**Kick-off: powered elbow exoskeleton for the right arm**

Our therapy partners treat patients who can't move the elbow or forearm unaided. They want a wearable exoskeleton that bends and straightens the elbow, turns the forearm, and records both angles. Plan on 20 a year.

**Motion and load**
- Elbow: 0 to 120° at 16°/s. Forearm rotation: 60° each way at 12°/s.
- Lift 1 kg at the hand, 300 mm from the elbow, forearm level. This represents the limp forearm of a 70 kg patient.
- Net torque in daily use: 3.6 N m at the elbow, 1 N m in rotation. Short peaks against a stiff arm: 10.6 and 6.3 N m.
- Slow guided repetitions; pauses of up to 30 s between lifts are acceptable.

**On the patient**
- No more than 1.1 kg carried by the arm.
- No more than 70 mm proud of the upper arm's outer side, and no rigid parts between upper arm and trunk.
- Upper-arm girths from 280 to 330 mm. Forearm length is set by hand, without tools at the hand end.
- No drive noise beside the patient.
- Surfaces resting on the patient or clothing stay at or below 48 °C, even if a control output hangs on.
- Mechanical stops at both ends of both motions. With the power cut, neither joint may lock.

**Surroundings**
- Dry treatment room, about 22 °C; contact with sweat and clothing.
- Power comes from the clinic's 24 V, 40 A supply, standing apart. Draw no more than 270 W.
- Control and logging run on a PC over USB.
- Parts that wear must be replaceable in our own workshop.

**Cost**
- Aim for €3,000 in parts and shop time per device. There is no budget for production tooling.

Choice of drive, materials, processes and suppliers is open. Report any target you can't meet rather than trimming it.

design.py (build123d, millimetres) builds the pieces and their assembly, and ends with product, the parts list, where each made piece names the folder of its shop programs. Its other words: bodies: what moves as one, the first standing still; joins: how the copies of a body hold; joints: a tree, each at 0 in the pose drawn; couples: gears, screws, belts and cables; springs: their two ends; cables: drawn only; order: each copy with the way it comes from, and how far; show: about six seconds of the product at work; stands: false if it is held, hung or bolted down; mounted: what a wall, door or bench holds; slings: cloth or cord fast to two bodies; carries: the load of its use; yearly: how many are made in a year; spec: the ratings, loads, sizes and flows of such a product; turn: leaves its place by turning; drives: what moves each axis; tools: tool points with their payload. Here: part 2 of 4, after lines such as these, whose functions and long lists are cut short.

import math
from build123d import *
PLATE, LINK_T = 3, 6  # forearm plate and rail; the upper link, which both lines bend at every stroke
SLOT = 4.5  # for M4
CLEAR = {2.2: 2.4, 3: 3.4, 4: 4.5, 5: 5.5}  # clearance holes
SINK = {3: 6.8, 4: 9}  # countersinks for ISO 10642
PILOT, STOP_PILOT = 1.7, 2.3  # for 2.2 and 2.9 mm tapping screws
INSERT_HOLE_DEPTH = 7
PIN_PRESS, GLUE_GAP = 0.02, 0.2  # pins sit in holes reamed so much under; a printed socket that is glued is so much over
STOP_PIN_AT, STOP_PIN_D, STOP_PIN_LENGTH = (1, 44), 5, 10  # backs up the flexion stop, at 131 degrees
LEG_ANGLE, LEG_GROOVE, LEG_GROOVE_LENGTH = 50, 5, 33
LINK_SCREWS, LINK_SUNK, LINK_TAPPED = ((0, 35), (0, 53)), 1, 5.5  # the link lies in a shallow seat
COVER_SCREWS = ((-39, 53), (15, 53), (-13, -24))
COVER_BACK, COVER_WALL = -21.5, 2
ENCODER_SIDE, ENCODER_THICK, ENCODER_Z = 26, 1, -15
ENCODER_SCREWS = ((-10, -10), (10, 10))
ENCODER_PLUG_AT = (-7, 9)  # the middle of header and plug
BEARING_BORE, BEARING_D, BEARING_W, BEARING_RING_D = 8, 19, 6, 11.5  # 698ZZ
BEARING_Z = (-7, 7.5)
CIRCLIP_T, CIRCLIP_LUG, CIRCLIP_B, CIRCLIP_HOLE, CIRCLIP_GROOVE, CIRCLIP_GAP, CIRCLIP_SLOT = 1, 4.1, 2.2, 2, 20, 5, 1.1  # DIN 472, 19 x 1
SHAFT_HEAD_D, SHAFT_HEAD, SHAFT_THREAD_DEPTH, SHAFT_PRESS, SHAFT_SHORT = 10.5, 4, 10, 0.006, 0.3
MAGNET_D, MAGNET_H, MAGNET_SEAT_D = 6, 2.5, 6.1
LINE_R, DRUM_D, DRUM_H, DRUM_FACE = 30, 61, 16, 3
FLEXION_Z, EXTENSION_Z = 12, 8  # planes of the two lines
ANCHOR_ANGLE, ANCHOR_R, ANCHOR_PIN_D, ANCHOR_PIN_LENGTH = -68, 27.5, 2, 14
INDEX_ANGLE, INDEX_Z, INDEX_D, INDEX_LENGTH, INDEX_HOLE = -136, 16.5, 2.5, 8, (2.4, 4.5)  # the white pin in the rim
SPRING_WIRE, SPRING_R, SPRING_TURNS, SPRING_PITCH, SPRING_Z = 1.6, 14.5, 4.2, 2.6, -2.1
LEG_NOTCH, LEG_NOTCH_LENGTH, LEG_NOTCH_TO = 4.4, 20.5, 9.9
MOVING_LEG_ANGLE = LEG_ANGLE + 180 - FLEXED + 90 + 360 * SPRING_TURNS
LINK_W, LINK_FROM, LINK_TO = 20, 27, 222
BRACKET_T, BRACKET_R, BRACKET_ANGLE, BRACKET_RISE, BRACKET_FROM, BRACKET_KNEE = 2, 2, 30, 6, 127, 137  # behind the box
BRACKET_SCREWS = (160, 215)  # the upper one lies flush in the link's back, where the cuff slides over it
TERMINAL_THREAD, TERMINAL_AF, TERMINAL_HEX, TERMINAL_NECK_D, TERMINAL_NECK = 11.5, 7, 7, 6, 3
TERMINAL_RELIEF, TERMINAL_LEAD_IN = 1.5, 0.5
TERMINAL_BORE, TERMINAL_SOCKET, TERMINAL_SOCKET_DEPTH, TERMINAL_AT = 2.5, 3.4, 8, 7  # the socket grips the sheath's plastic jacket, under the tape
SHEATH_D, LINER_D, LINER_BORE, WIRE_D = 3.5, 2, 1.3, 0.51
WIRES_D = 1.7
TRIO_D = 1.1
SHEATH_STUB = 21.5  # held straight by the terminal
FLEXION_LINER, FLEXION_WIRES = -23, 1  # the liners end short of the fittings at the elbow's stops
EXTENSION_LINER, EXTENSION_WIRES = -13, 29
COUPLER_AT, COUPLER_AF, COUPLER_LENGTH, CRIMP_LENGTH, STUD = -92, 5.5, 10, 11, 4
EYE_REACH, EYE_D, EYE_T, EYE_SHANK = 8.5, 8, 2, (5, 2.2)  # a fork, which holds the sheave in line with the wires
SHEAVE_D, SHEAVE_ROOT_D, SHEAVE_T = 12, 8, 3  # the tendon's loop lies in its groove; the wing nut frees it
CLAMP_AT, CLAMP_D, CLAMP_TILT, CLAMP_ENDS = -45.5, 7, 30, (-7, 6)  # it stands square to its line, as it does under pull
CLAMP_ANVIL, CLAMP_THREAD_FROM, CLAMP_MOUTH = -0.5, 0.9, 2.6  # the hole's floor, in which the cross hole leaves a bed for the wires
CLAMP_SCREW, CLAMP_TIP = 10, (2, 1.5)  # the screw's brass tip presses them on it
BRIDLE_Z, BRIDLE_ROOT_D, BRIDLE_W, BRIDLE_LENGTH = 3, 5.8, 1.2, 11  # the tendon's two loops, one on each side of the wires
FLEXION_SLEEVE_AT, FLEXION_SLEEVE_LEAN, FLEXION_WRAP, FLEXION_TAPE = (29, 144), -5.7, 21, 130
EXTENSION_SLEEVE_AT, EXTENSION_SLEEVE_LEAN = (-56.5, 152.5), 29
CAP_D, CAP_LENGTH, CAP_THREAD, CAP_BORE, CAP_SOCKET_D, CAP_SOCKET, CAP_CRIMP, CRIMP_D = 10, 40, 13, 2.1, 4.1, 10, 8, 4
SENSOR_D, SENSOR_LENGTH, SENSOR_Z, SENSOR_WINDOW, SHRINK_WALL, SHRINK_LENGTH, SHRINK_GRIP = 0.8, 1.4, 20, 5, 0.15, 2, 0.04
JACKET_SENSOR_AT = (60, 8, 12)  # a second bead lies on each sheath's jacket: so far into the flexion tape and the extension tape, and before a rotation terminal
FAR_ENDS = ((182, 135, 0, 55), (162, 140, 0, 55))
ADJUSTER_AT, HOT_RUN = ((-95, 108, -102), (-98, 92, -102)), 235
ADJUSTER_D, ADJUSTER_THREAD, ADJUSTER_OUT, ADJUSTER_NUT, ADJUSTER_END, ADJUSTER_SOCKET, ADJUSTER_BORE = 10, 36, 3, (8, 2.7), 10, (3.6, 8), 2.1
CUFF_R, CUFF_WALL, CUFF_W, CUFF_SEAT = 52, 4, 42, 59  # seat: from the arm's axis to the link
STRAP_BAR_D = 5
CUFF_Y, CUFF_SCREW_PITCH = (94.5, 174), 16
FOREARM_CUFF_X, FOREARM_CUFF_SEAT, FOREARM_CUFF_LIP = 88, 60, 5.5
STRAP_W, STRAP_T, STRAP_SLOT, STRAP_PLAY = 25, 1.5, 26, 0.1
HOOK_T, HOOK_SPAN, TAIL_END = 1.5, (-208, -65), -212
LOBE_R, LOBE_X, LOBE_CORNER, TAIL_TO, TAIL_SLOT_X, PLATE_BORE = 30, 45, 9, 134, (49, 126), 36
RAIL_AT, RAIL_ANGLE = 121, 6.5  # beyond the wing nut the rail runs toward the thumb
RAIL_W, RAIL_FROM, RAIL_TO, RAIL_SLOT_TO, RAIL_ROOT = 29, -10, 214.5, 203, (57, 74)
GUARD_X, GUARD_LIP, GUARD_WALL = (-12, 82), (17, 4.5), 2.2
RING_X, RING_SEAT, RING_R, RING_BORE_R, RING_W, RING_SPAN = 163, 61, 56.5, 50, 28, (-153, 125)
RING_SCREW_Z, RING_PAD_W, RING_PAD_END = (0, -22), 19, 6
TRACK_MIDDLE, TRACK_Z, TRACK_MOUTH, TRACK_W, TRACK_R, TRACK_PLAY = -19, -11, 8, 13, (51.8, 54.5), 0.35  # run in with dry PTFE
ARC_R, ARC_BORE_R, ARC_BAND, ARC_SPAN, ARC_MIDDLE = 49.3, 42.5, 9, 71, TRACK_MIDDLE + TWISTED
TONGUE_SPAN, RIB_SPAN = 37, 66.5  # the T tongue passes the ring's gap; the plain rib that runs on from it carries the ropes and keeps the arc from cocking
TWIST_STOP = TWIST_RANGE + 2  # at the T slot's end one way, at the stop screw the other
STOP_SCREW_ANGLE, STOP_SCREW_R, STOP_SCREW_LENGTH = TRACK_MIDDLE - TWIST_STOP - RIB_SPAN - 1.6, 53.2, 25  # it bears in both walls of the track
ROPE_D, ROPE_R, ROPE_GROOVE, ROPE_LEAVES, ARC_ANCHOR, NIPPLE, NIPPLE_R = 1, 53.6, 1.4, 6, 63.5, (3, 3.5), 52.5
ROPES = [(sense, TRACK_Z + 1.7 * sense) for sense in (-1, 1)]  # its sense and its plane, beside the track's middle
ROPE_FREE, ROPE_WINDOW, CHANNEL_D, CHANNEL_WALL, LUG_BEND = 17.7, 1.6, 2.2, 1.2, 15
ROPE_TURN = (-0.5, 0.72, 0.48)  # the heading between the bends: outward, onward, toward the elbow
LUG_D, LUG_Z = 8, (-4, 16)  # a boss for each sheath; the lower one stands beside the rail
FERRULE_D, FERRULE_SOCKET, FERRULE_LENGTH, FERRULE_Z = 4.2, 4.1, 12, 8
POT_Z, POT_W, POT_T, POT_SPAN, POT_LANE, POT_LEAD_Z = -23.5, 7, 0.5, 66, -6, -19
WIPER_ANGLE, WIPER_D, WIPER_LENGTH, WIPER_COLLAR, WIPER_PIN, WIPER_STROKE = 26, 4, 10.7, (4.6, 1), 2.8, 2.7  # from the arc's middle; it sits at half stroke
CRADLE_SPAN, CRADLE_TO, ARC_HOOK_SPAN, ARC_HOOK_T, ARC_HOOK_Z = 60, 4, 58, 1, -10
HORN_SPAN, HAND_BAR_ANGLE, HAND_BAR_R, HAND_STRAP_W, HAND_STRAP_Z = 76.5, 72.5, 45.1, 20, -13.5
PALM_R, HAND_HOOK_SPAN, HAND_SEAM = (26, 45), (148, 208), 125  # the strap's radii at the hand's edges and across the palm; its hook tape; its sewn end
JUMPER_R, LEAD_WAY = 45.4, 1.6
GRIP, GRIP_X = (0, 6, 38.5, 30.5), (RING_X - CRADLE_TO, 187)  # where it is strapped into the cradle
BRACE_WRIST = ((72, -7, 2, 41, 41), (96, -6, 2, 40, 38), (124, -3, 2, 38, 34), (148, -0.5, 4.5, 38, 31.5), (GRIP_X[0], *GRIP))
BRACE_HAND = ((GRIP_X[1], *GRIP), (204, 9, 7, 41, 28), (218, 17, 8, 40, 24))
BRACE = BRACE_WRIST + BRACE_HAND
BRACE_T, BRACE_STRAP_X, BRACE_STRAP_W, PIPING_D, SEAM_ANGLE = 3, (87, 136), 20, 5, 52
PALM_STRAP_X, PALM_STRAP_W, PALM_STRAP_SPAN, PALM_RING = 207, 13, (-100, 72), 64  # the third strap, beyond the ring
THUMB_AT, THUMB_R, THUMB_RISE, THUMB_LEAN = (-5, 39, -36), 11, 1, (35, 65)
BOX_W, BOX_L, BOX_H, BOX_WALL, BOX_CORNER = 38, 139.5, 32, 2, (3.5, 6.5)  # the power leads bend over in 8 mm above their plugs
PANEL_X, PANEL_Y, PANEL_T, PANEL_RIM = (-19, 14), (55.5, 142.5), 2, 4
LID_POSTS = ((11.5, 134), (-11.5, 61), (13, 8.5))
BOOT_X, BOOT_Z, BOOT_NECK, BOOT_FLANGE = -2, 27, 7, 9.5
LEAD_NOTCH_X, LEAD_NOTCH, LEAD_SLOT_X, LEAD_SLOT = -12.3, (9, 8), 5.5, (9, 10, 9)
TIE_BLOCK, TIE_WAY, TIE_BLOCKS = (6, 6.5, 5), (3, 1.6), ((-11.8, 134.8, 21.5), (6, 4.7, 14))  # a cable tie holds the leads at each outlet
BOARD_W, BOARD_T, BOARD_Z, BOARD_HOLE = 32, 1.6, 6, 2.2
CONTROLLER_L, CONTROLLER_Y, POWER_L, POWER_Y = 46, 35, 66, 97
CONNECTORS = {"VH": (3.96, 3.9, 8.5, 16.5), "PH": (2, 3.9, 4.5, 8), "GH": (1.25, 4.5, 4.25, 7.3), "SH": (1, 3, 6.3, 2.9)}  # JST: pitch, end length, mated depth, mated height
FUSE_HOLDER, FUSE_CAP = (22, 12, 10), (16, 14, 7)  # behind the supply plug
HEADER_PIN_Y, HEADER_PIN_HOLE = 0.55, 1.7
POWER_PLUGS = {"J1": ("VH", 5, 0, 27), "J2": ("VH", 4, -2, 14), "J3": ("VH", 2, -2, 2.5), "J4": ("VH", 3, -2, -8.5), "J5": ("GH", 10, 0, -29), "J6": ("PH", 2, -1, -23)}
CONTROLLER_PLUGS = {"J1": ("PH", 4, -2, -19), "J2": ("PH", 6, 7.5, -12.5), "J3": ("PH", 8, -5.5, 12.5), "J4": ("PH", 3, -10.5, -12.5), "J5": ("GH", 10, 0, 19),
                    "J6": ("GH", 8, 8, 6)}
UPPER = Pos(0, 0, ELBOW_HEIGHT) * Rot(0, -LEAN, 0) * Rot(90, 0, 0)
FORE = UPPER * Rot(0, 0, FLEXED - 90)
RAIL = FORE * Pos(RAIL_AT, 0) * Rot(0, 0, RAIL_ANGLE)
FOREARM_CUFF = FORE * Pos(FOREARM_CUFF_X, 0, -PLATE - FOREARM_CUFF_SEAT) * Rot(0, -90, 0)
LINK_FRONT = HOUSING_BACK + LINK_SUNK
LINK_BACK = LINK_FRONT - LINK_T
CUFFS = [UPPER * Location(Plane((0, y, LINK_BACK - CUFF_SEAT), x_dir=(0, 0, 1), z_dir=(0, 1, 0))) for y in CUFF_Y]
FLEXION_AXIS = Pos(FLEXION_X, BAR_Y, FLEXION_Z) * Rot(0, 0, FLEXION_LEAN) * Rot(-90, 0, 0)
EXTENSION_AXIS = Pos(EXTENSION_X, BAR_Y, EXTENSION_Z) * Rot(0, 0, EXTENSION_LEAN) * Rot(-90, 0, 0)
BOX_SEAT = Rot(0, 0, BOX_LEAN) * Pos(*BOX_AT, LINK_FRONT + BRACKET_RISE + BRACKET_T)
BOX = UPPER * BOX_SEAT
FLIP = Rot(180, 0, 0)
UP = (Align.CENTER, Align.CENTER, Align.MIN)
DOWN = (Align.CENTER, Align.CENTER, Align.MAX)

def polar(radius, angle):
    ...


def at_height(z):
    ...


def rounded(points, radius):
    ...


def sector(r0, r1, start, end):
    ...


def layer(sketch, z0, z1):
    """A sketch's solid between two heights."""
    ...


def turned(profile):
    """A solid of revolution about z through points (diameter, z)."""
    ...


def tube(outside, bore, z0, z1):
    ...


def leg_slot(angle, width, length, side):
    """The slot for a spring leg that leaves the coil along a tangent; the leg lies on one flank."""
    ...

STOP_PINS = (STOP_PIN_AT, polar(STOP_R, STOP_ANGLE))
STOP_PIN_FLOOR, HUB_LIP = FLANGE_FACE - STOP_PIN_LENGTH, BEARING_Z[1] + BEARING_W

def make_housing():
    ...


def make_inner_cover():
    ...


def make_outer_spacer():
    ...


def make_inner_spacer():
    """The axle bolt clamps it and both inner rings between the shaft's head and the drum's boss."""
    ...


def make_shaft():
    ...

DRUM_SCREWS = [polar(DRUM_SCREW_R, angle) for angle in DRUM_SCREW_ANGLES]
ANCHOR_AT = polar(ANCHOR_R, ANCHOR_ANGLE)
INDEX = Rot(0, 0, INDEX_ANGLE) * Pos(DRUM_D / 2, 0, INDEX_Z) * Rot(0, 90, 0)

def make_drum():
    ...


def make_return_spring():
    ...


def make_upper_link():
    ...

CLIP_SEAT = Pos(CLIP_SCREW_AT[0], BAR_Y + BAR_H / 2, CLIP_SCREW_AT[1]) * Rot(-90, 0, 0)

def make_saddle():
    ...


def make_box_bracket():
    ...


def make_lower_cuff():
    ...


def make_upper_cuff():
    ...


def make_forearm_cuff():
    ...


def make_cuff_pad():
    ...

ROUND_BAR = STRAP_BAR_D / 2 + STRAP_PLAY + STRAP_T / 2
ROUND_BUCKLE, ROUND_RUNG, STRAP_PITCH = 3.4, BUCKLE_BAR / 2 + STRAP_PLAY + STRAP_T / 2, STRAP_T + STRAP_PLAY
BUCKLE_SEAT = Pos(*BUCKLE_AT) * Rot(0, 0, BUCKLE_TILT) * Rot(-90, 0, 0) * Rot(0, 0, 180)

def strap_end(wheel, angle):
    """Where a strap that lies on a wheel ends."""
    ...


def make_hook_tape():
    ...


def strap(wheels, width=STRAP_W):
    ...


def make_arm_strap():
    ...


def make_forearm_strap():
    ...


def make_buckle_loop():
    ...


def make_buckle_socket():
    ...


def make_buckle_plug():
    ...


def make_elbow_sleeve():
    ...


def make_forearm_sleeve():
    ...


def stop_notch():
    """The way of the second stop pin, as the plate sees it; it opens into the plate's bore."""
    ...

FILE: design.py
def forearm_plate_outline():
    with BuildSketch() as sketch:
        Rectangle(LOBE_X, 2 * LOBE_R, align=(Align.MIN, Align.CENTER))
        fillet(sketch.vertices().group_by(Axis.X)[-1], LOBE_CORNER)
        Circle(LOBE_R)
        Rectangle(TAIL_TO, LINK_W, align=(Align.MIN, Align.CENTER))
        fillet(sketch.vertices().group_by(Axis.X)[-1], 4)
        fillet([v for v in sketch.vertices() if abs(v.X - LOBE_X) < 0.01 and abs(v.Y) < LINK_W / 2 + 1], 2)
        with Locations((sum(TAIL_SLOT_X) / 2, 0)):
            SlotCenterToCenter(TAIL_SLOT_X[1] - TAIL_SLOT_X[0], SLOT, mode=Mode.SUBTRACT)
        Circle(PLATE_BORE / 2, mode=Mode.SUBTRACT)
        add(stop_notch(), mode=Mode.SUBTRACT)
        add(leg_slot(MOVING_LEG_ANGLE, LEG_NOTCH, LEG_NOTCH_LENGTH, -1), mode=Mode.SUBTRACT)
    return sketch.sketch


def make_forearm_plate():
    with BuildPart() as plate:
        extrude(forearm_plate_outline(), PLATE)
        with Locations(*[Pos(x, y) * FLIP for x, y in DRUM_SCREWS]):
            CounterSinkHole(CLEAR[3] / 2, SINK[3] / 2, counter_sink_angle=90)
    return plate.part


def rail_outline():
    root = Rot(0, 0, -RAIL_ANGLE)
    with BuildSketch() as sketch:
        with Locations(((RAIL_FROM + RAIL_TO) / 2, 0)):
            RectangleRounded(RAIL_TO - RAIL_FROM, RAIL_W, 2)
        with Locations(root * Pos((RAIL_ROOT[0] - RAIL_AT) / 2, 0)):  # the root lies under the forearm plate's tail
            RectangleRounded(RAIL_AT - RAIL_ROOT[0], LINK_W, 2)
        with Locations((RAIL_SLOT_TO / 2, 0)):
            SlotCenterToCenter(RAIL_SLOT_TO, SLOT, mode=Mode.SUBTRACT)
        with Locations(root * Pos((RAIL_ROOT[1] + FOREARM_CUFF_X + CUFF_W / 2 - 3) / 2 - RAIL_AT, 0)):
            SlotCenterToCenter(FOREARM_CUFF_X + CUFF_W / 2 - 3 - RAIL_ROOT[1], SLOT, mode=Mode.SUBTRACT)
    return sketch.sketch


def make_rail():
    return layer(rail_outline(), 0, PLATE)


def make_rail_guard():
    """Covers the rail's lower edge; the hand ring passes it."""
    edge, gap = -RAIL_W / 2, 0.1
    with BuildPart() as guard:
        with BuildSketch(Plane.YZ.offset(GUARD_X[0])):
            with Locations((edge - GUARD_WALL, -PLATE - GUARD_WALL)):
                RectangleRounded(GUARD_WALL + GUARD_LIP[1], PLATE + 2 * GUARD_WALL, 1.8, align=Align.MIN)
        extrude(amount=GUARD_X[1] - GUARD_X[0])
        with BuildSketch(Plane.YZ):
            with Locations((edge - gap, -PLATE - gap)):
                Rectangle(RAIL_W, PLATE + 2 * gap, align=Align.MIN)
        extrude(amount=RAIL_TO, both=True, mode=Mode.SUBTRACT)
        with BuildSketch(at_height(-gap)):  # the lip keeps clear of the tail, and ends aslant
            with Locations((GUARD_LIP[0], edge - gap)):
                Rectangle(40, 20, align=(Align.MAX, Align.MIN))
            Polygon((GUARD_X[1], edge - GUARD_WALL + 0.8), (GUARD_X[1] + 2, edge), (GUARD_X[1], 0), (GUARD_X[1] - 16, 0), align=None)
        extrude(amount=5, mode=Mode.SUBTRACT)
    return guard.part


def rope_way(sense, z):
    """Points and headings of a rope: it leaves the arc on a tangent, enters its liner, and turns toward the elbow in two bends."""
    leaves = TRACK_MIDDLE - sense * ROPE_LEAVES
    out, onward, up = Vector(polar(1, leaves)), Vector(polar(sense, leaves + 90)), Vector(0, 0, 1)
    points = [(out * ROPE_R + onward * run + up * z, onward) for run in (0, ROPE_FREE)]
    for heading in ((out * ROPE_TURN[0] + onward * ROPE_TURN[1] + up * ROPE_TURN[2]).normalized(), up):
        point, before = points[-1]
        points.append((point + (before + heading) * LUG_BEND * math.tan(math.radians(before.get_angle(heading) / 2)), heading))
    return points


def lug_socket(sense, z):
    """The floor of a rotation sheath's socket."""
    axis = rope_way(sense, z)[-1][0]
    return Pos(axis.X, axis.Y, FERRULE_Z)


def lug_channel(sense, z, d, run_in):
    """A round section along a rope's bends, from a little before them up to the socket."""
    _, *stations = rope_way(sense, z)
    mouth, onward = stations[0]
    with BuildPart() as channel:
        with BuildLine():
            if run_in:
                Line(mouth - onward * run_in, mouth)
            for (start, heading), (end, _) in zip(stations, stations[1:]):
                TangentArc(start, end, tangent=heading)
            Line(stations[-1][0], lug_socket(sense, z).position)
        with BuildSketch(Plane(mouth - onward * run_in, z_dir=onward)):
            Circle(d / 2)
        sweep()
    return channel.part


def track(head, neck, play):
    """The section that the hand arc runs in, less its play: a T over the first span, a plain groove over the second."""
    with BuildPart() as tee:
        add(layer(sector(TRACK_R[0] + play, TRACK_R[1] - play, *head), TRACK_Z - TRACK_W / 2 + play, TRACK_Z + TRACK_W / 2 - play))
        add(layer(sector(ARC_R - 1, TRACK_R[1] - play, *neck), TRACK_Z - TRACK_MOUTH / 2 + play, TRACK_Z + TRACK_MOUTH / 2 - play))
    return tee.part


POT_ENDS = [TRACK_MIDDLE + WIPER_ANGLE + side * POT_SPAN for side in (-1, 1)]
POT_LANE_ANGLE = math.degrees(math.asin(POT_LANE / RING_BORE_R))


def make_potentiometer():
    return layer(sector(RING_BORE_R, RING_BORE_R + POT_T, *POT_ENDS), POT_Z - POT_W / 2, POT_Z + POT_W / 2)


def make_ring_guide():
    with BuildPart() as ring:
        add(layer(sector(RING_BORE_R, RING_R, *RING_SPAN), -RING_W, 0))
        chamfer(ring.edges().filter_by(GeomType.CIRCLE).filter_by(lambda e: e.radius > RING_R - 1), 0.6)
        with Locations((RING_SEAT, 0, RING_PAD_END)):  # the pad that bears on the rail, with a key for its slot
            Box(RING_SEAT - RING_BORE_R - 1, RING_PAD_W, RING_W + RING_PAD_END, align=(Align.MAX, Align.CENTER, Align.MAX))
        with BuildSketch(Plane.YZ.offset(RING_SEAT)):
            with Locations((0, sum(RING_SCREW_Z) / 2)):
                SlotOverall(12, SLOT - 0.5, rotation=90)
        extrude(amount=2)
        for sense, z in ROPES:  # a bead round each liner, and a boss for its sheath
            add(lug_channel(sense, z, CHANNEL_D + 2 * CHANNEL_WALL, ROPE_FREE))
            with Locations(lug_socket(sense, z) * Pos(0, 0, LUG_Z[0] - FERRULE_Z)):
                Cylinder(LUG_D / 2, LUG_Z[1] - LUG_Z[0], align=UP)
            add(lug_channel(sense, z, CHANNEL_D, 0), mode=Mode.SUBTRACT)
            with Locations(lug_socket(sense, z)):
                Cylinder(FERRULE_SOCKET / 2, FERRULE_LENGTH, align=UP, mode=Mode.SUBTRACT)
            with Locations(Rot(0, 0, TRACK_MIDDLE - sense * ROPE_LEAVES) * Pos(ROPE_R + ROPE_WINDOW / 2, sense * ROPE_FREE / 2, z)):
                Box(2 * ROPE_WINDOW, ROPE_FREE, ROPE_WINDOW, align=(Align.MAX, Align.CENTER, Align.CENTER), mode=Mode.SUBTRACT)
        add(track((RING_SPAN[0] - 1, TRACK_MIDDLE + TWIST_STOP + TONGUE_SPAN), (RING_SPAN[0] - 1, RING_SPAN[1] + 1), 0), mode=Mode.SUBTRACT)
        add(layer(sector(RING_BORE_R - 1, RING_BORE_R + POT_T, POT_ENDS[0] - 0.5, POT_ENDS[1] + 0.5), POT_Z - POT_W / 2 - 0.2, POT_Z + POT_W / 2 + 0.2),
            mode=Mode.SUBTRACT)
        add(layer(sector(RING_BORE_R - 1, RING_BORE_R + 1.3, POT_ENDS[0] - 2, POT_LANE_ANGLE), POT_LEAD_Z - 1, POT_LEAD_Z + LEAD_WAY / 2), mode=Mode.SUBTRACT)
        with Locations((RING_SEAT, POT_LANE, POT_LEAD_Z - 1.9)):  # the potentiometer's lead goes through the wall and along the pad
            Box(LEAD_WAY, 2.6, 45, align=(Align.MAX, Align.CENTER, Align.MIN), mode=Mode.SUBTRACT)
            Box(12, 2.6, 2.6, align=(Align.MAX, Align.CENTER, Align.MIN), mode=Mode.SUBTRACT)
        with Locations(*[Pos(RING_SEAT, 0, z) * Rot(0, 90, 0) for z in RING_SCREW_Z]):
            Cylinder(2.5, INSERT_HOLE_DEPTH, align=DOWN, mode=Mode.SUBTRACT)
        with Locations(polar(STOP_SCREW_R, STOP_SCREW_ANGLE)):
            Cylinder(STOP_PILOT / 2, RING_W, align=DOWN, mode=Mode.SUBTRACT)
    return ring.part


def arc_anchor(sense, z):
    """The middle of the barrel nipple that a rope pulls on; x points out of its pocket."""
    return Rot(0, 0, ARC_MIDDLE - sense * ARC_ANCHOR) * Pos(NIPPLE_R, 0, z)


WIPER = Rot(0, 0, ARC_MIDDLE + WIPER_ANGLE) * Pos(RING_BORE_R - WIPER_STROKE / 2, 0, POT_Z) * Rot(0, 90, 0)
HAND_BARS = [polar(HAND_BAR_R, ARC_MIDDLE + side * HAND_BAR_ANGLE) for side in (-1, 1)]


def about_middle(half):
    return ARC_MIDDLE - half, ARC_MIDDLE + half


def grip_section(grow):
    rise, shift, high, wide = GRIP
    with BuildSketch() as sketch:
        with Locations((shift, rise)):
            Ellipse(wide + grow, high + grow)
    return sketch.sketch


def make_arc_hook_tape():
    with BuildSketch() as section:
        add(grip_section(ARC_HOOK_T))
        add(grip_section(0), mode=Mode.SUBTRACT)
        add(sector(1, ARC_R, *about_middle(ARC_HOOK_SPAN)), mode=Mode.INTERSECT)
    return layer(section.sketch, ARC_HOOK_Z - STRAP_W / 2, ARC_HOOK_Z + STRAP_W / 2)


def make_hand_arc():
    pocket, way = NIPPLE[0] + 0.2, LEAD_WAY / 2 + 0.2
    slot = [HAND_STRAP_Z + side * (HAND_STRAP_W + 1) / 2 for side in (-1, 1)]
    with BuildPart() as arc:
        add(layer(sector(ARC_BORE_R, ARC_R, *about_middle(ARC_SPAN)), -RING_W, ARC_BAND))
        add(layer(sector(ARC_BORE_R, ARC_R, *about_middle(HORN_SPAN)), -RING_W, 0))
        chamfer(arc.edges().group_by(Axis.Z)[0] + arc.edges().group_by(Axis.Z)[-1], 0.6)
        with BuildSketch(at_height(0.6 - RING_W)):  # the cradle
            add(sector(1, ARC_BORE_R + 1, *about_middle(CRADLE_SPAN)))
            add(grip_section(ARC_HOOK_T), mode=Mode.SUBTRACT)
        extrude(amount=RING_W + CRADLE_TO - 0.6, dir=(0, 0, 1))
        for side in (-1, 1):  # at each end a notch between two horns, and the bar that the hand strap goes round
            add(layer(sector(ARC_BORE_R - 1, ARC_R + 1, *sorted((ARC_MIDDLE + side * RIB_SPAN, ARC_MIDDLE + side * 90))), *slot), mode=Mode.SUBTRACT)
        with Locations(*[(x, y, HAND_STRAP_Z) for x, y in HAND_BARS]):
            Cylinder(STRAP_BAR_D / 2, HAND_STRAP_W + 3)
        add(track(about_middle(TONGUE_SPAN), about_middle(RIB_SPAN), TRACK_PLAY))
        for sense, z in ROPES:  # a groove for each rope, a pocket for its nipple and a way for its lead
            ends = sorted((ARC_MIDDLE - sense * ARC_ANCHOR, ARC_MIDDLE + sense * HORN_SPAN))
            add(layer(sector(ROPE_R - ROPE_D / 2, RING_R, *ends), z - ROPE_GROOVE / 2, z + ROPE_GROOVE / 2), mode=Mode.SUBTRACT)
            with BuildSketch(Plane(arc_anchor(sense, z + sense * 0.2))):
                with Locations((pocket / 2, 0)):
                    SlotCenterToCenter(pocket, pocket)
            extrude(amount=NIPPLE[1] / 2 + 0.3, both=True, mode=Mode.SUBTRACT)
            with Locations(arc_anchor(sense, z) * Rot(0, -90, 0)):
                Cylinder(way, NIPPLE_R - ARC_BORE_R + 1, align=UP, mode=Mode.SUBTRACT)
            with Locations((*polar(JUMPER_R, ARC_MIDDLE - sense * ARC_ANCHOR), z)):
                Cylinder(way + 0.2, ARC_BAND - z, align=UP, mode=Mode.SUBTRACT)
        add(layer(sector(JUMPER_R - LEAD_WAY / 2, JUMPER_R + LEAD_WAY / 2, *about_middle(ARC_ANCHOR)), ARC_BAND - LEAD_WAY, ARC_BAND), mode=Mode.SUBTRACT)
        with Locations(WIPER):
            Cylinder((WIPER_D + GLUE_GAP) / 2, 3 * WIPER_LENGTH, mode=Mode.SUBTRACT)
            Cylinder(WIPER_COLLAR[0] / 2 + 0.2, 2 * WIPER_COLLAR[1], mode=Mode.SUBTRACT)
    return arc.part

def palm_wheels(grow):
    """The hand's upper edge, its palm and its lower edge, as three wheels."""
    rise, shift, high, wide = GRIP
    edge, palm = PALM_R
    return (shift, rise + high - edge, edge + grow), (shift - wide + palm, rise, palm + grow), (shift, rise - high + edge, edge + grow)


def hand_strap_wheels():
    """From the tail on its hook tape round the arc's lower bar, across the palm and round the upper bar, where it is sewn."""
    inner = STRAP_T / 2 + STRAP_PLAY
    hooked, sewn = palm_wheels(inner + STRAP_T + HOOK_T)[1], palm_wheels(inner + STRAP_PITCH)[0]
    return [strap_end(hooked, HAND_HOOK_SPAN[0] - 3), hooked, (*HAND_BARS[0], ROUND_BAR - STRAP_PLAY), *[(x, y, -r) for x, y, r in reversed(palm_wheels(inner))],
            (*HAND_BARS[1], ROUND_BAR - STRAP_PLAY), sewn, strap_end(sewn, HAND_SEAM)]


def make_hand_strap():
    return strap(hand_strap_wheels(), HAND_STRAP_W)


def make_hand_hook_tape():
    r = PALM_R[1] + STRAP_PITCH
    return layer(sector(r, r + HOOK_T, *HAND_HOOK_SPAN), -HAND_STRAP_W / 2, HAND_STRAP_W / 2)


def brace_row(x):
    """The brace's section at x, between its rows."""
    a, b = next((a, b) for a, b in zip(BRACE, BRACE[1:]) if x <= b[0])
    return [p + (q - p) * (x - a[0]) / (b[0] - a[0]) for p, q in zip(a, b)]


def brace_body(rows, grow):
    return Solid.make_loft([Wire([Edge.make_ellipse(high + grow, wide + grow, Plane((shift, rise, RING_X - x), x_dir=(0, -1, 0), z_dir=(0, 0, 1)))])
                            for x, rise, shift, high, wide in rows])


def make_wrist_brace():
    lengths = (BRACE_WRIST, (BRACE_WRIST[-1], BRACE_HAND[0]), BRACE_HAND)
    with BuildPart() as brace:
        for rows in lengths:
            add(brace_body(rows, 0).cut(brace_body(rows, -BRACE_T)))
        with Locations(Pos(*THUMB_AT) * Rot(90, 0, 0)):
            Cylinder(THUMB_R, 30, mode=Mode.SUBTRACT)  # for the thumb
    return brace.part


def strap_ring(x, width, angle):
    """The ring that a strap of the brace is drawn back through, at an angle from the rail."""
    _, rise, shift, high, wide = brace_row(x)
    normal = Vector(polar(high, angle)[0], polar(wide, angle)[1]).normalized()
    at = Vector(shift + polar(wide, angle)[0], rise + polar(high, angle)[1], RING_X - x) + normal * (STRAP_T - 0.6)
    with BuildPart() as ring:
        with BuildSketch(Plane(at, x_dir=(0, 0, 1), z_dir=normal)):
            RectangleRounded(width + 8, 10, 4)
            RectangleRounded(width + 1, 4, 1.5, mode=Mode.SUBTRACT)
        extrude(amount=2.5)
    return ring.part


def make_brace_strap(x):
    rows = [brace_row(x + side * BRACE_STRAP_W / 2) for side in (-1, 1)]
    with BuildPart() as piece:
        add(brace_body(rows, STRAP_T + 0.1))
        add(brace_body(rows, 0.1), mode=Mode.SUBTRACT)
        add(strap_ring(x, BRACE_STRAP_W, 90))
    return piece.part


def make_palm_strap():
    """It closes the brace over the back of the hand."""
    rows = [brace_row(PALM_STRAP_X + side * PALM_STRAP_W / 2) for side in (-1, 1)]
    with BuildPart() as piece:
        add(brace_body(rows, STRAP_T + 0.1))
        add(brace_body(rows, 0.1), mode=Mode.SUBTRACT)
        add(layer(sector(1, 2 * RING_R, *PALM_STRAP_SPAN), -2 * RING_W, 0), mode=Mode.INTERSECT)
        add(strap_ring(PALM_STRAP_X, PALM_STRAP_W - 3, PALM_RING))
    return piece.part


def make_brace_piping(row, side):
    """The rolled binding on one rim of the brace."""
    x, rise, shift, high, wide = row
    z, inset = RING_X - x - side * PIPING_D / 2, BRACE_T / 2
    with BuildPart() as piping:
        with BuildLine(Plane((shift, rise, z), x_dir=(0, -1, 0), z_dir=(0, 0, 1))):
            EllipticalCenterArc((0, 0), high - inset, wide - inset, 0, arc_size=360)
        with BuildSketch(Plane((shift, rise - high + inset, z), z_dir=(1, 0, 0))):
            Circle(PIPING_D / 2)
        sweep()
    return piping.part


def make_thumb_piping():
    """The binding on the free half of the thumb hole."""
    rim = Plane(Pos(*THUMB_AT) * Pos(0, THUMB_RISE) * Rot(0, 0, THUMB_LEAN[0]) * Rot(THUMB_LEAN[1] - 90, 0, 0))
    with BuildPart() as piping:
        with BuildSketch(Plane(rim.origin, x_dir=rim.x_dir, z_dir=-rim.y_dir)):
            with Locations((THUMB_R + PIPING_D / 2, 0)):
                Circle(PIPING_D / 2)
        revolve(axis=Axis(rim.origin, rim.z_dir), revolution_arc=180)
        add(brace_body(BRACE_HAND, 0), mode=Mode.SUBTRACT)
    return piping.part


def make_brace_seam(start, end):
    """The binding along the brace's opening, where it shows between two straps."""
    ends = []
    for x in (start + BRACE_STRAP_W / 2 + 1, end - BRACE_STRAP_W / 2 - 1):
        _, rise, shift, high, wide = brace_row(x)
        ends.append(Vector(shift + polar(wide + PIPING_D / 2, SEAM_ANGLE)[0], rise + polar(high + PIPING_D / 2, SEAM_ANGLE)[1], RING_X - x))
    with BuildPart() as seam:
        with BuildSketch(Plane(ends[0], z_dir=ends[1] - ends[0])):
            Circle(PIPING_D / 2)
        extrude(amount=(ends[1] - ends[0]).length)
    return seam.part


# ---- Lines

def terminal_profile():
    top = TERMINAL_HEX + TERMINAL_NECK
    return [(4, -TERMINAL_THREAD), (5, 0.5 - TERMINAL_THREAD), (5, -TERMINAL_RELIEF), (4, -TERMINAL_RELIEF), (4, 0), (9, 0), (9, TERMINAL_HEX),
            (TERMINAL_NECK_D, TERMINAL_HEX), (TERMINAL_NECK_D, top - 0.3), (TERMINAL_NECK_D - 0.6, top)]


SOCKET_FLOOR = TERMINAL_HEX + TERMINAL_NECK - TERMINAL_SOCKET_DEPTH


def make_terminal():
    """A hollow M5 screw that seats the sheath and sets the line's length."""
    top = TERMINAL_HEX + TERMINAL_NECK
    with BuildPart() as terminal:
        add(turned([(TERMINAL_BORE, -TERMINAL_THREAD), *terminal_profile(), (TERMINAL_SOCKET + 2 * TERMINAL_LEAD_IN, top), (TERMINAL_SOCKET, top - TERMINAL_LEAD_IN),
                    (TERMINAL_SOCKET, SOCKET_FLOOR), (TERMINAL_BORE, SOCKET_FLOOR)]))
        with BuildSketch():
            RegularPolygon(TERMINAL_AF / 2, 6, major_radius=False)
        extrude(amount=20, both=True, mode=Mode.INTERSECT)
    return terminal.part


def make_sheath_end(liner, outside, bore):
    floor = TERMINAL_AT + SOCKET_FLOOR
    return turned([(bore, liner), (outside, liner), (outside, floor), (SHEATH_D, floor), (SHEATH_D, SHEATH_STUB), (bore, SHEATH_STUB)])


def make_flexion_wires():
    """The wires and their lead in one crimp, which ends in an M3 stud."""
    top = COUPLER_AT + COUPLER_LENGTH
    return turned([(0, top - STUD), (3, top - STUD), (3, top + CRIMP_LENGTH - 1), (WIRES_D, top + CRIMP_LENGTH), (WIRES_D, FLEXION_WIRES), (0, FLEXION_WIRES)])


CLAMP_SEAT = Pos(0, 0, CLAMP_AT) * Rot(0, 0, CLAMP_TILT) * Rot(0, -90, 0) * Rot(0, 0, -90)
CLAMP_MOUTHS = [Rot(side * 90, 0, 0) * Pos(0, 0, CLAMP_D / 2) for side in (-1, 1)]


def make_extension_wires():
    return tube(WIRES_D, 0, CLAMP_AT - CLAMP_D / 2, EXTENSION_WIRES)


def make_coupler():
    with BuildPart() as coupler:
        with BuildSketch():
            RegularPolygon(COUPLER_AF / 2, 6, major_radius=False)
            Circle(1.5, mode=Mode.SUBTRACT)  # M3
        extrude(amount=COUPLER_LENGTH)
    return coupler.part


def make_eye():
    with BuildPart() as eye:
        with BuildSketch(Plane.XZ):
            Rectangle(EYE_SHANK[0], EYE_REACH, align=(Align.CENTER, Align.MAX))
            with Locations((0, -EYE_REACH)):
                Circle(EYE_D / 2)
                Circle(2.1, mode=Mode.SUBTRACT)
        extrude(amount=SHEAVE_T / 2 + EYE_T, both=True)
        chamfer(eye.edges().filter_by(Axis.X).group_by(Axis.Z)[-1], 1.2)
        with Locations((0, 0, -EYE_SHANK[1])):
            Box(2 * EYE_D, SHEAVE_T, 2 * EYE_REACH, align=DOWN, mode=Mode.SUBTRACT)
        Cylinder(1.5, STUD, align=UP)
    return eye.part


def make_sheave():
    rim = SHEAVE_T / 5
    return turned([(4.2, 0), (SHEAVE_D, 0), (SHEAVE_D, rim), (SHEAVE_ROOT_D, 1.5 * rim), (SHEAVE_ROOT_D, SHEAVE_T - 1.5 * rim), (SHEAVE_D, SHEAVE_T - rim),
                   (SHEAVE_D, SHEAVE_T), (4.2, SHEAVE_T)])


def make_line_clamp():
    """A barrel that pinches the extension wires; the tendon's loops lie in its two grooves."""
    with BuildPart() as clamp:
        with Locations((0, 0, CLAMP_ENDS[0])):
            Cylinder(CLAMP_D / 2, CLAMP_ENDS[1] - CLAMP_ENDS[0], align=UP)
        chamfer(clamp.edges().filter_by(GeomType.CIRCLE), 0.4)
        for z in (-BRIDLE_Z, BRIDLE_Z):
            add(tube(2 * CLAMP_D, BRIDLE_ROOT_D, z - BRIDLE_W / 2, z + BRIDLE_W / 2), mode=Mode.SUBTRACT)
        with Locations((0, 0, CLAMP_THREAD_FROM)):
            Cylinder(1.5, 20, align=UP, mode=Mode.SUBTRACT)  # M3
        with Locations((0, 0, CLAMP_ANVIL)):
            Cylinder(1.25, 20, align=UP, mode=Mode.SUBTRACT)
        with Locations(*CLAMP_MOUTHS):
            CounterSinkHole(WIRES_D / 2, CLAMP_MOUTH / 2, CLAMP_D / 2 + 1, counter_sink_angle=90)
    return clamp.part


def make_ring_lug():
    with BuildPart() as piece:
        with BuildSketch():
            Circle(3)
            Rectangle(3.4, 6, align=(Align.CENTER, Align.MIN))
            Circle(1.6, mode=Mode.SUBTRACT)
        extrude(amount=0.7)
        with Locations(Pos(0, 5, 1.8) * Rot(-90, 0, 0)):
            Cylinder(1.8, 5, align=UP)
            Cylinder(1.1, 5, align=UP, mode=Mode.SUBTRACT)
    return piece.part


SENSOR_WAY = Pos(0, CAP_D / 2, SENSOR_Z) * Rot(-90, 0, 0)
CRIMP_SEAT = CAP_LENGTH - CAP_SOCKET


def make_end_cap():
    """Seats on the terminal's hexagon, takes the pull of the wires' far crimp, and shrouds it and the thermistor."""
    with BuildPart() as cap:
        add(turned([(5, 0), (CAP_D, 0), (CAP_D, CAP_LENGTH), (CAP_SOCKET_D, CAP_LENGTH), (CAP_SOCKET_D, CRIMP_SEAT),
                    (CAP_BORE, CRIMP_SEAT), (CAP_BORE, CAP_THREAD), (5, CAP_THREAD)]))
        with Locations(SENSOR_WAY):
            Cylinder(SENSOR_WINDOW / 2, CAP_D, align=DOWN, mode=Mode.SUBTRACT)
    return cap.part


def make_end_crimp(wires):
    """The far crimp, with its wires as far as the terminal."""
    return turned([(0, CAP_THREAD), (wires, CAP_THREAD), (wires, CRIMP_SEAT), (CRIMP_D, CRIMP_SEAT), (CRIMP_D, CRIMP_SEAT + CAP_CRIMP), (0, CRIMP_SEAT + CAP_CRIMP)])


def beside(d):
    """Where a thermistor's bead touches a wire or sheath that runs along z."""
    return Pos(0, (d + SENSOR_D) / 2)


def make_shrink_sleeve(wires):
    with BuildPart() as sleeve:
        with BuildSketch():
            Circle(wires / 2 + SHRINK_WALL)
            with Locations(beside(wires)):
                Circle(SENSOR_D / 2 + SHRINK_WALL)
            make_hull()
            Circle((wires - SHRINK_GRIP) / 2, mode=Mode.SUBTRACT)
            with Locations(beside(wires)):
                Circle((SENSOR_D - SHRINK_GRIP) / 2, mode=Mode.SUBTRACT)
            with Locations((0, wires / 2)):
                Rectangle(min(wires, SENSOR_D) / 2, 0.4, mode=Mode.SUBTRACT)  # the paste lies here
        extrude(amount=SHRINK_LENGTH / 2, both=True)
    return sleeve.part


ADJUSTER_HEAD = ADJUSTER_NUT[1] + ADJUSTER_OUT
ADJUSTER_SEATS = (ADJUSTER_HEAD + ADJUSTER_END - ADJUSTER_SOCKET[1], ADJUSTER_SOCKET[1] - ADJUSTER_THREAD - ADJUSTER_END)  # where the two sheaths butt


def make_adjuster_barrel():
    end = -ADJUSTER_THREAD - ADJUSTER_END
    return turned([(5, 0), (ADJUSTER_D, 0), (ADJUSTER_D, -ADJUSTER_END), (ADJUSTER_D - 2, -ADJUSTER_END - 1), (ADJUSTER_D - 2, end + ADJUSTER_END + 1),
                   (ADJUSTER_D, end + ADJUSTER_END), (ADJUSTER_D, end), (ADJUSTER_SOCKET[0], end), (ADJUSTER_SOCKET[0], ADJUSTER_SEATS[1]),
                   (ADJUSTER_BORE, ADJUSTER_SEATS[1]), (ADJUSTER_BORE, -ADJUSTER_THREAD), (5, -ADJUSTER_THREAD)])


def make_adjuster_screw():
    tip, top = ADJUSTER_HEAD - ADJUSTER_THREAD, ADJUSTER_HEAD + ADJUSTER_END
    return turned([(ADJUSTER_BORE, tip), (4, tip), (5, tip + 0.5), (5, ADJUSTER_HEAD), (ADJUSTER_NUT[0], ADJUSTER_HEAD), (ADJUSTER_NUT[0], top), (ADJUSTER_SOCKET[0], top),
                   (ADJUSTER_SOCKET[0], ADJUSTER_SEATS[0]), (ADJUSTER_BORE, ADJUSTER_SEATS[0])])


# ---- Control box

def box_outline(inset=0):
    w, (a, b) = BOX_W / 2 - inset, BOX_CORNER
    return rounded(((-w, inset), (w - a, inset), (w, b + inset), (w, BOX_L - inset), (-w, BOX_L - inset)), 2.5 - inset)


def board_holes(length):
    return [(sx * (BOARD_W / 2 - 3), sy * (length / 2 - 3)) for sx in (-1, 1) for sy in (-1, 1)]


BOARD_SCREWS = [(x, y + middle) for length, middle in ((CONTROLLER_L, CONTROLLER_Y), (POWER_L, POWER_Y)) for x, y in board_holes(length)]
BOX_INSERTS = [tuple((BOX_SEAT.inverse() * Pos(0, y)).position)[:2] for y in BRACKET_SCREWS]
BOOT_Y = (BOX_WALL / 2, BOX_L - BOX_WALL / 2)


def make_box():
    with BuildPart() as box:
        add(layer(box_outline(), 0, BOX_H))
        fillet(box.edges().group_by(Axis.Z)[0], 1.5)
        add(layer(box_outline(BOX_WALL), BOX_WALL, BOX_H), mode=Mode.SUBTRACT)
        with Locations(*BOARD_SCREWS):
            with Locations((0, 0, 1)):
                Cylinder(2.6, BOARD_Z - 1, align=UP)
                Cylinder(PILOT / 2, BOARD_Z, align=UP, mode=Mode.SUBTRACT)
        with Locations(*BOX_INSERTS):
            Cylinder(4, 4.5, align=UP)
            Cylinder(2, 4.5, align=UP, mode=Mode.SUBTRACT)
        with Locations(*LID_POSTS):
            Cylinder(CLEAR[2.2] / 2, 2 * BOX_WALL, mode=Mode.SUBTRACT)
        for y in BOOT_Y:
            with BuildSketch(Plane.XZ.offset(-y)):
                with Locations((BOOT_X, BOOT_Z + 5)):
                    SlotCenterToCenter(10, BOOT_NECK, rotation=90)
            extrude(amount=BOX_WALL, both=True, mode=Mode.SUBTRACT)
        with Locations((LEAD_NOTCH_X, BOOT_Y[1], BOX_H)):
            Box(LEAD_NOTCH[0], 2 * BOX_WALL, LEAD_NOTCH[1], align=DOWN, mode=Mode.SUBTRACT)
        with Locations((LEAD_SLOT_X, 0)):  # the leads to the elbow leave behind
            Box(*LEAD_SLOT, align=(Align.CENTER, Align.MIN, Align.MIN), mode=Mode.SUBTRACT)
        with Locations(*TIE_BLOCKS):
            Box(*TIE_BLOCK)
            Box(TIE_BLOCK[0], *TIE_WAY, mode=Mode.SUBTRACT)
    return box.part


def make_lid():
    front = BOX_H + BOX_WALL
    with BuildPart() as lid:
        add(layer(box_outline(), BOX_H, front))
        fillet(lid.edges().group_by(Axis.Z)[-1], 1.2)
        with BuildSketch(at_height(BOX_H)):  # the raised panel, which roofs the cable outlets
            with Locations((PANEL_X[0], PANEL_Y[0])):
                RectangleRounded(PANEL_X[1] - PANEL_X[0], PANEL_Y[1] - PANEL_Y[0], 2.5, align=Align.MIN)
        extrude(amount=BOX_WALL + PANEL_T)
        with BuildSketch(at_height(front + PANEL_T)):  # its sunk field
            with Locations((PANEL_X[0] + PANEL_RIM - 1, PANEL_Y[0] + 2)):
                RectangleRounded(PANEL_X[1] - PANEL_X[0] - 2 * PANEL_RIM + 2, PANEL_Y[1] - PANEL_Y[0] - 3 * PANEL_RIM, 2, align=Align.MIN)
        extrude(amount=-1, mode=Mode.SUBTRACT)
        with Locations(*LID_POSTS):
            with Locations((0, 0, BOX_WALL)):
                Cylinder(2.6, BOX_H - BOX_WALL, align=UP)
                Cylinder(PILOT / 2, 9, align=UP, mode=Mode.SUBTRACT)
        with Locations(*[(BOOT_X, y, BOX_H) for y in BOOT_Y]):  # tongues that shut the boots in
            Box(BOOT_NECK - 0.6, BOX_WALL - 0.4, BOX_H - BOOT_Z - BOOT_NECK / 2, align=DOWN)
    return lid.part


def make_boot(bore, ribs=0):
    """The strain relief moulded on a cable; z runs outward from the middle of the box's wall."""
    half = BOX_WALL / 2
    with BuildPart() as boot:
        add(turned([(bore, -half - 1.5), (BOOT_FLANGE, -half - 1.5), (BOOT_FLANGE, -half), (BOOT_NECK, -half), (BOOT_NECK, half), (BOOT_FLANGE, half),
                    (BOOT_FLANGE, half + 1.5), (7.6, half + 1.5), (bore + 1.4, half + 9), (bore, half + 9)]))
        for k in range(1, ribs):
            z = half + 1 + 8 * k / ribs
            add(tube(BOOT_FLANGE, bore + 0.8, z, z + 0.6), mode=Mode.SUBTRACT)
    return boot.part


def board(width, length, thickness, holes):
    with BuildPart() as piece:
        with BuildSketch():
            RectangleRounded(width, length, 2)
            with Locations(*holes):
                Circle(BOARD_HOLE / 2, mode=Mode.SUBTRACT)
        extrude(amount=thickness)
    return piece.part


def header_pins(series, ways, x, y):
    return [(x + CONNECTORS[series][0] * (k - (ways - 1) / 2), y + HEADER_PIN_Y) for k in range(ways)]


def make_power_board():
    with BuildPart() as piece:
        add(board(BOARD_W, POWER_L, BOARD_T, board_holes(POWER_L)))
        with Locations(*[pin for plug in POWER_PLUGS.values() if plug[0] == "VH" for pin in header_pins(*plug)]):
            Cylinder(HEADER_PIN_HOLE / 2, 3 * BOARD_T, mode=Mode.SUBTRACT)
    return piece.part


def make_controller_board():
    return board(BOARD_W, CONTROLLER_L, BOARD_T, board_holes(CONTROLLER_L))


def make_encoder_board():
    return board(ENCODER_SIDE, ENCODER_SIDE, ENCODER_THICK, ENCODER_SCREWS)


# ---- Standard parts

def make_connector(series, ways):
    """A keyed header with its plug in it."""
    pitch, ends, deep, high = CONNECTORS[series]
    length = pitch * (ways - 1) + ends
    with BuildPart() as piece:
        Box(length, deep, high, align=UP)
        with Locations(*[(side * length / 2, -deep / 2, high) for side in (-1, 1)]):
            Box(length / 2, deep / 2, high, mode=Mode.SUBTRACT)  # leaves the latch in the middle
    return piece.part


def make_screw(head, d, length):
    across, high, key = {("cap", 3): (5.5, 3, 2.5), ("button", 3): (5.7, 1.65, 2), ("button", 4): (7.6, 2.2, 2.5), ("sunk", 3): (6.72, 1.86, 2),
                         ("sunk", 4): (8.96, 2.48, 2.5), ("pan", 2.2): (4.2, 1.8, 0), ("pan", 2.9): (5.5, 2.4, 0),
                         ("pan", 4): (8, 3.1, 0), ("hex", 4): (7, 2.8, 0), ("hex", 5): (8, 3.5, 0), ("set", 2.5): (2.5, 0, 1.3)}[head, d]
    crown = {"cap": [(d, 0), (across, 0), (across, 0.9 * high), (0.9 * across, high), (0, high)],
             "button": [(d, 0), (across, 0), (across, 0.15 * high), (0.85 * across, 0.55 * high), (0.5 * across, high), (0, high)],
             "pan": [(d, 0), (across, 0), (across, 0.45 * high), (0.85 * across, 0.8 * high), (0.6 * across, high), (0, high)],
             "hex": [(d, 0), (1.2 * across, 0), (1.2 * across, 0.8 * high), (across, high), (0, high)], "sunk": [(d, -high), (across, 0), (0, 0)],
             "set": [(d, 0), (0, 0)]}[head]
    tip = [(0, -length), (0.4, -length), (d, 0.8 * d - length)] if d in (2.2, 2.9) else [(0, -length), (0.78 * d, -length), (d, 0.12 * d - length)]
    top = 0 if head == "sunk" else high
    with BuildPart() as screw:
        add(turned(tip + crown))
        if head == "hex":
            with BuildSketch():
                RegularPolygon(across / 2, 6, major_radius=False)
            extrude(amount=length + high, both=True, mode=Mode.INTERSECT)
        elif key:
            with BuildSketch(at_height(top)):
                RegularPolygon(key / 2, 6, major_radius=False)
            extrude(amount=-0.4 * d, mode=Mode.SUBTRACT)
        else:
            with Locations(Pos(0, 0, top), Pos(0, 0, top) * Rot(0, 0, 90)):
                Box(0.5 * across, 0.12 * across, high, mode=Mode.SUBTRACT)
    return screw.part


def make_clamp_screw():
    with BuildPart() as screw:
        add(make_screw("cap", 3, CLAMP_SCREW))
        with Locations((0, 0, -CLAMP_SCREW)):
            Cylinder(CLAMP_TIP[0] / 2, CLAMP_TIP[1], align=DOWN)
    return screw.part


def make_nut(d, across, high, collar=0):
    with BuildPart() as nut:
        with BuildSketch():
            RegularPolygon(across / 2, 6, major_radius=False)
        extrude(amount=high)
        if collar:
            Cylinder(across / 2 - 0.2, high + collar, align=UP)
        Cylinder(d / 2, 20, mode=Mode.SUBTRACT)
    return nut.part


def make_dowel(d, length):
    return turned([(0, 0), (0.8 * d, 0), (d, 0.1 * d), (d, length - 0.1 * d), (0.8 * d, length), (0, length)])


def make_wing(length=0):
    """An M4 wing nut, or with a length the wing screw: span 20, 10.5 high."""
    with BuildPart() as wing:
        for side in (-1, 1):
            with BuildSketch(Plane.XZ):
                with Locations((side * 6.85, 7.35)):
                    Circle(3.15)
                with Locations((side * 2.3, 2.3)):
                    Circle(1.65)
                make_hull()
            extrude(amount=0.95, both=True)
        Cone(4, 3, 4.6, align=UP)
        if length:
            add(turned([(0, -length), (3.2, -length), (4, 0.4 - length), (4, 0), (0, 0)]))
        else:
            Cylinder(2, 30, mode=Mode.SUBTRACT)
    return wing.part


def make_circlip():
    outer = CIRCLIP_GROOVE / 2
    reach, across = outer - CIRCLIP_LUG + CIRCLIP_HOLE, CIRCLIP_GAP / 2 + CIRCLIP_HOLE
    turn = math.asin(across / reach)
    with BuildPart() as ring:
        with BuildSketch():
            Circle(outer + CIRCLIP_B)
            with Locations((0, -0.2 * CIRCLIP_B)):
                Circle(outer - 0.8 * CIRCLIP_B, mode=Mode.SUBTRACT)
            with Locations(Rot(0, 0, math.degrees(turn)) * Pos(-CIRCLIP_GAP / 4, -outer)):
                Rectangle(2 * CIRCLIP_HOLE + CIRCLIP_GAP / 2, 2 * CIRCLIP_LUG)
            mirror(about=Plane.YZ)
            Circle(outer, mode=Mode.INTERSECT)
            Rectangle(CIRCLIP_GAP, 2 * outer, align=(Align.CENTER, Align.MAX), mode=Mode.SUBTRACT)
            with Locations(*[(side * across, -reach * math.cos(turn)) for side in (-1, 1)]):
                Circle(CIRCLIP_HOLE / 2, mode=Mode.SUBTRACT)
        extrude(amount=CIRCLIP_T)
    return ring.part


def make_wiper():
    with BuildPart() as plunger:
        Cylinder(WIPER_D / 2, WIPER_LENGTH, align=DOWN)
        Cylinder(WIPER_COLLAR[0] / 2, WIPER_COLLAR[1], align=DOWN)
        with Locations((0, 0, (WIPER_STROKE - WIPER_PIN) / 2)):
            Sphere(WIPER_PIN / 2)  # the pin's tip, pressed in by the potentiometer
    return plunger.part


def make_plug(grip, nose):
    with BuildPart() as plug:
        Box(*grip, align=(Align.MIN, Align.CENTER, Align.MIN))
        fillet(plug.edges().filter_by(Axis.X), 2)
        with Locations((0, 0, grip[2] / 2)):
            Box(*nose, align=(Align.MAX, Align.CENTER, Align.CENTER))
    return plug.part


def make_fuse_holder():
    """It lies on its side, in the red core of the supply cable."""
    with BuildPart() as holder:
        Box(*FUSE_HOLDER, align=(Align.MIN, Align.CENTER, Align.MIN))
        with Locations((FUSE_HOLDER[0] / 2, -FUSE_HOLDER[1] / 2, FUSE_HOLDER[2] / 2)):
            Box(*FUSE_CAP, align=(Align.CENTER, Align.MAX, Align.CENTER))
        fillet(holder.edges().filter_by(Axis.X).filter_by(lambda e: e.length > FUSE_CAP[0] + 1), 1)
    return holder.part


def make_wrist_connector():
    """Plug and receptacle, latched together."""
    with BuildPart() as piece:
        Box(15.8, 5.5, 24)
        with Locations((0, 3.75, 2)):
            Box(5, 2, 12)
    return piece.part


def make_stop_grip():
    return turned([(0, 0), (12, 0), (24, 12), (24, 60), (0, 60)])


def make_stop_head():
    return turned([(0, 60), (13, 60), (13, 66), (24, 68), (24, 72), (16, 75), (0, 76)])


FLEXION, EXTENSION = UPPER * FLEXION_AXIS, UPPER * EXTENSION_AXIS
EYE = FLEXION * Pos(0, 0, COUPLER_AT - EYE_REACH) * Rot(90, 0, 0)
EYE_FACE = SHEAVE_T / 2 + EYE_T
CLAMP = EXTENSION * CLAMP_SEAT
FLEXION_SLEEVE = UPPER * Pos(*FLEXION_SLEEVE_AT, FLEXION_Z) * Rot(0, 0, FLEXION_SLEEVE_LEAN) * Rot(-90, 0, 0)
EXTENSION_SLEEVE = UPPER * Pos(*EXTENSION_SLEEVE_AT, EXTENSION_Z) * Rot(0, 0, EXTENSION_SLEEVE_LEAN) * Rot(-90, 0, 0)
SPRING = UPPER * Pos(0, 0, SPRING_Z) * Rot(0, 0, LEG_ANGLE + 90)
ADJUSTERS = [Pos(x, y, ADJUSTER_D / 2) * Rot(0, 0, turn) * Rot(-90, 0, 0) for x, y, turn in ADJUSTER_AT]
FAR = ([Pos(x, y, Vector(CAP_LENGTH, CAP_D / 2).dot(Vector(polar(1, lean)))) * Rot(0, 0, turn) * Rot(-lean, 0, 0) for x, y, turn, lean in FAR_ENDS]
       + [place * Pos(0, 0, -HOT_RUN) for place in ADJUSTERS])
FAR_STUB, FAR_WIRES = SHEATH_STUB - TERMINAL_AT, (WIRES_D, WIRES_D, TRIO_D, TRIO_D)
WINDOWS = [place * FLIP * Pos(0, 0, SENSOR_Z) for place in FAR]
SENSORS = [place * beside(wires) for place, wires in zip(WINDOWS, FAR_WIRES)]
JACKET_SENSORS = [place * beside(SHEATH_D) for place in (FLEXION_SLEEVE * Pos(0, 0, JACKET_SENSOR_AT[0]), EXTENSION_SLEEVE * Pos(0, 0, JACKET_SENSOR_AT[1]),
                                                         *[far * FLIP * Pos(0, 0, -FAR_STUB - JACKET_SENSOR_AT[2]) for far in FAR[2:]])]
POWER, CONTROLLER, ENCODER = BOX * Pos(0, POWER_Y, BOARD_Z), BOX * Pos(0, CONTROLLER_Y, BOARD_Z), UPPER * Pos(0, 0, ENCODER_Z)
PLUGS = [(place * Pos(x, y, BOARD_T), series, ways)
         for place, plugs in ((POWER, POWER_PLUGS), (CONTROLLER, CONTROLLER_PLUGS)) for series, ways, x, y in plugs.values()]
CUFF_SCREWS = ([UPPER * Pos(0, y + side * CUFF_SCREW_PITCH / 2, LINK_FRONT) for y in CUFF_Y for side in (-1, 1)]
               + [FORE * Pos(FOREARM_CUFF_X + side * CUFF_SCREW_PITCH / 2, 0, PLATE) for side in (-1, 1)])
RING_SCREWS = [RAIL * Pos(RING_X - z, 0) for z in RING_SCREW_Z]
BUCKLE = FOREARM_CUFF * BUCKLE_SEAT

CLIP = UPPER * CLIP_SEAT
WRIST_PLUG = Pos(152, 200, 110)  # it hangs in the bundle
SUPPLY_PLUG, USB_PLUG, STOP_BUTTON = [Pos(x, 90, z) * Rot(0, 0, 90) * Rot(0, lie, 0) for x, z, lie in ((100, 0, 0), (75, 0, 0), (132, 12, -90))]
FUSE = SUPPLY_PLUG * Pos(24, 0)
WASHER = 0.8

if __name__ == "__main__":
    washer, insert, pad, arm_strap, terminal = tube(9, 4.3, 0, WASHER), tube(5, 4, -6, 0), make_cuff_pad(), make_arm_strap(), make_terminal()
    sensor, cap, hook_tape = tube(SENSOR_D, 0, -SENSOR_LENGTH / 2, SENSOR_LENGTH / 2), make_end_cap(), make_hook_tape()
    assembly = Compound(children=[
        UPPER * make_housing(),  # Housing-1
        *[UPPER * Pos(x, y, STOP_PIN_FLOOR) * make_dowel(STOP_PIN_D, STOP_PIN_LENGTH) for x, y in STOP_PINS],  # Stop pin
        *[UPPER * Pos(0, 0, z) * tube(BEARING_D, BEARING_RING_D + 0.3, 0, BEARING_W) for z in BEARING_Z],  # Bearing outer ring
        *[UPPER * Pos(0, 0, z) * tube(BEARING_RING_D, BEARING_BORE, 0, BEARING_W) for z in BEARING_Z],  # Bearing inner ring
        UPPER * Pos(0, 0, BEARING_Z[0] + BEARING_W) * make_outer_spacer(),  # Outer spacer-1
        UPPER * Pos(0, 0, BEARING_Z[0] + BEARING_W) * make_inner_spacer(),  # Inner spacer-1
        UPPER * Pos(0, 0, BEARING_Z[0] - CIRCLIP_T) * make_circlip(),  # Circlip-1
        FORE * make_shaft(),  # Shaft-1
        FORE * Pos(0, 0, BEARING_Z[0] - SHAFT_HEAD) * tube(MAGNET_D, 0, 0, MAGNET_H),  # Magnet-1
        SPRING * make_return_spring(),  # Return spring-1
        FORE * make_drum(),  # Drum-1
        FORE * Pos(*ANCHOR_AT, PLATE) * make_dowel(ANCHOR_PIN_D, ANCHOR_PIN_LENGTH),  # Anchor pin-1
        FORE * INDEX * Pos(0, 0, -INDEX_HOLE[1]) * make_dowel(INDEX_D, INDEX_LENGTH),  # Index pin-1
        FORE * make_forearm_plate(),  # Forearm plate-1
        *[FORE * Pos(x, y) * FLIP * make_screw("sunk", 3, 8) for x, y in DRUM_SCREWS],  # Drum screw
        FORE * Pos(0, 0, PLATE + DRUM_H) * tube(10, 5.3, 0, 1),  # Axle washer-1
        FORE * Pos(0, 0, PLATE + DRUM_H + 1) * make_screw("hex", 5, 12),  # Axle bolt-1
        UPPER * Pos(0, 0, LINK_BACK) * make_upper_link(),  # Upper link-1
        *[UPPER * Pos(x, y, LINK_BACK) * FLIP * make_screw("sunk", 4, 10) for x, y in LINK_SCREWS],  # Link screw
        UPPER * make_inner_cover(),  # Inner cover-1
        *[UPPER * Pos(x, y, COVER_BACK) * FLIP * make_screw("sunk", 3, 14) for x, y in COVER_SCREWS],  # Cover screw
        ENCODER * make_encoder_board(),  # Encoder board-1
        ENCODER * Pos(*ENCODER_PLUG_AT, ENCODER_THICK) * make_connector("SH", 4),  # Encoder connector-1
        *[ENCODER * Pos(x, y, ENCODER_THICK) * make_screw("pan", 2.2, 6.5) for x, y in ENCODER_SCREWS],  # Encoder screw
        CUFFS[0] * make_lower_cuff(),  # Lower cuff-1
        CUFFS[1] * make_upper_cuff(),  # Upper cuff-1
        FOREARM_CUFF * make_forearm_cuff(),  # Forearm cuff-1
        *[place * pad for place in (*CUFFS, FOREARM_CUFF)],  # Cuff pad
        *[place * arm_strap for place in CUFFS],  # Arm strap
        *[place * hook_tape for place in CUFFS],  # Strap hook tape
        FOREARM_CUFF * make_forearm_strap(),  # Forearm strap-1
        FOREARM_CUFF * make_buckle_loop(),  # Buckle loop-1
        BUCKLE * make_buckle_socket(),  # Buckle socket-1
        BUCKLE * make_buckle_plug(),  # Buckle plug-1
        *[place * Pos(0, 0, -LINK_T if k < 4 else -2 * PLATE) * insert for k, place in enumerate(CUFF_SCREWS)],  # Insert M4
        *[place * Pos(0, 0, -PLATE) * insert for place in RING_SCREWS],  # Insert M4
        *[place * washer for place in (*CUFF_SCREWS, *RING_SCREWS, RAIL * Pos(0, 0, PLATE), RAIL * Pos(0, 0, -PLATE) * FLIP, EYE * Pos(0, 0, EYE_FACE))],  # Washer M4
        *[place * Pos(0, 0, WASHER) * make_screw("pan", 4, 12) for place in CUFF_SCREWS[:2]],  # Cuff screw
        *[place * Pos(0, 0, WASHER) * make_screw("hex", 4, 12) for place in CUFF_SCREWS[2:4]],  # Cuff bolt
        *[place * Pos(0, 0, WASHER) * make_screw("pan", 4, 12) for place in CUFF_SCREWS[4:]],  # Rail screw
        UPPER * make_elbow_sleeve(),  # Elbow sleeve-1
        UPPER * make_forearm_sleeve(),  # Forearm sleeve-1
        UPPER * make_box_bracket(),  # Box bracket-1
        UPPER * Pos(0, BRACKET_SCREWS[1], LINK_FRONT) * tube(6, 3.2, 0, BRACKET_RISE),  # Box spacer-1
        UPPER * Pos(0, BRACKET_SCREWS[1], LINK_BACK) * FLIP * make_screw("sunk", 3, 18),  # Box screw-1
        UPPER * make_saddle(),  # Saddle-1
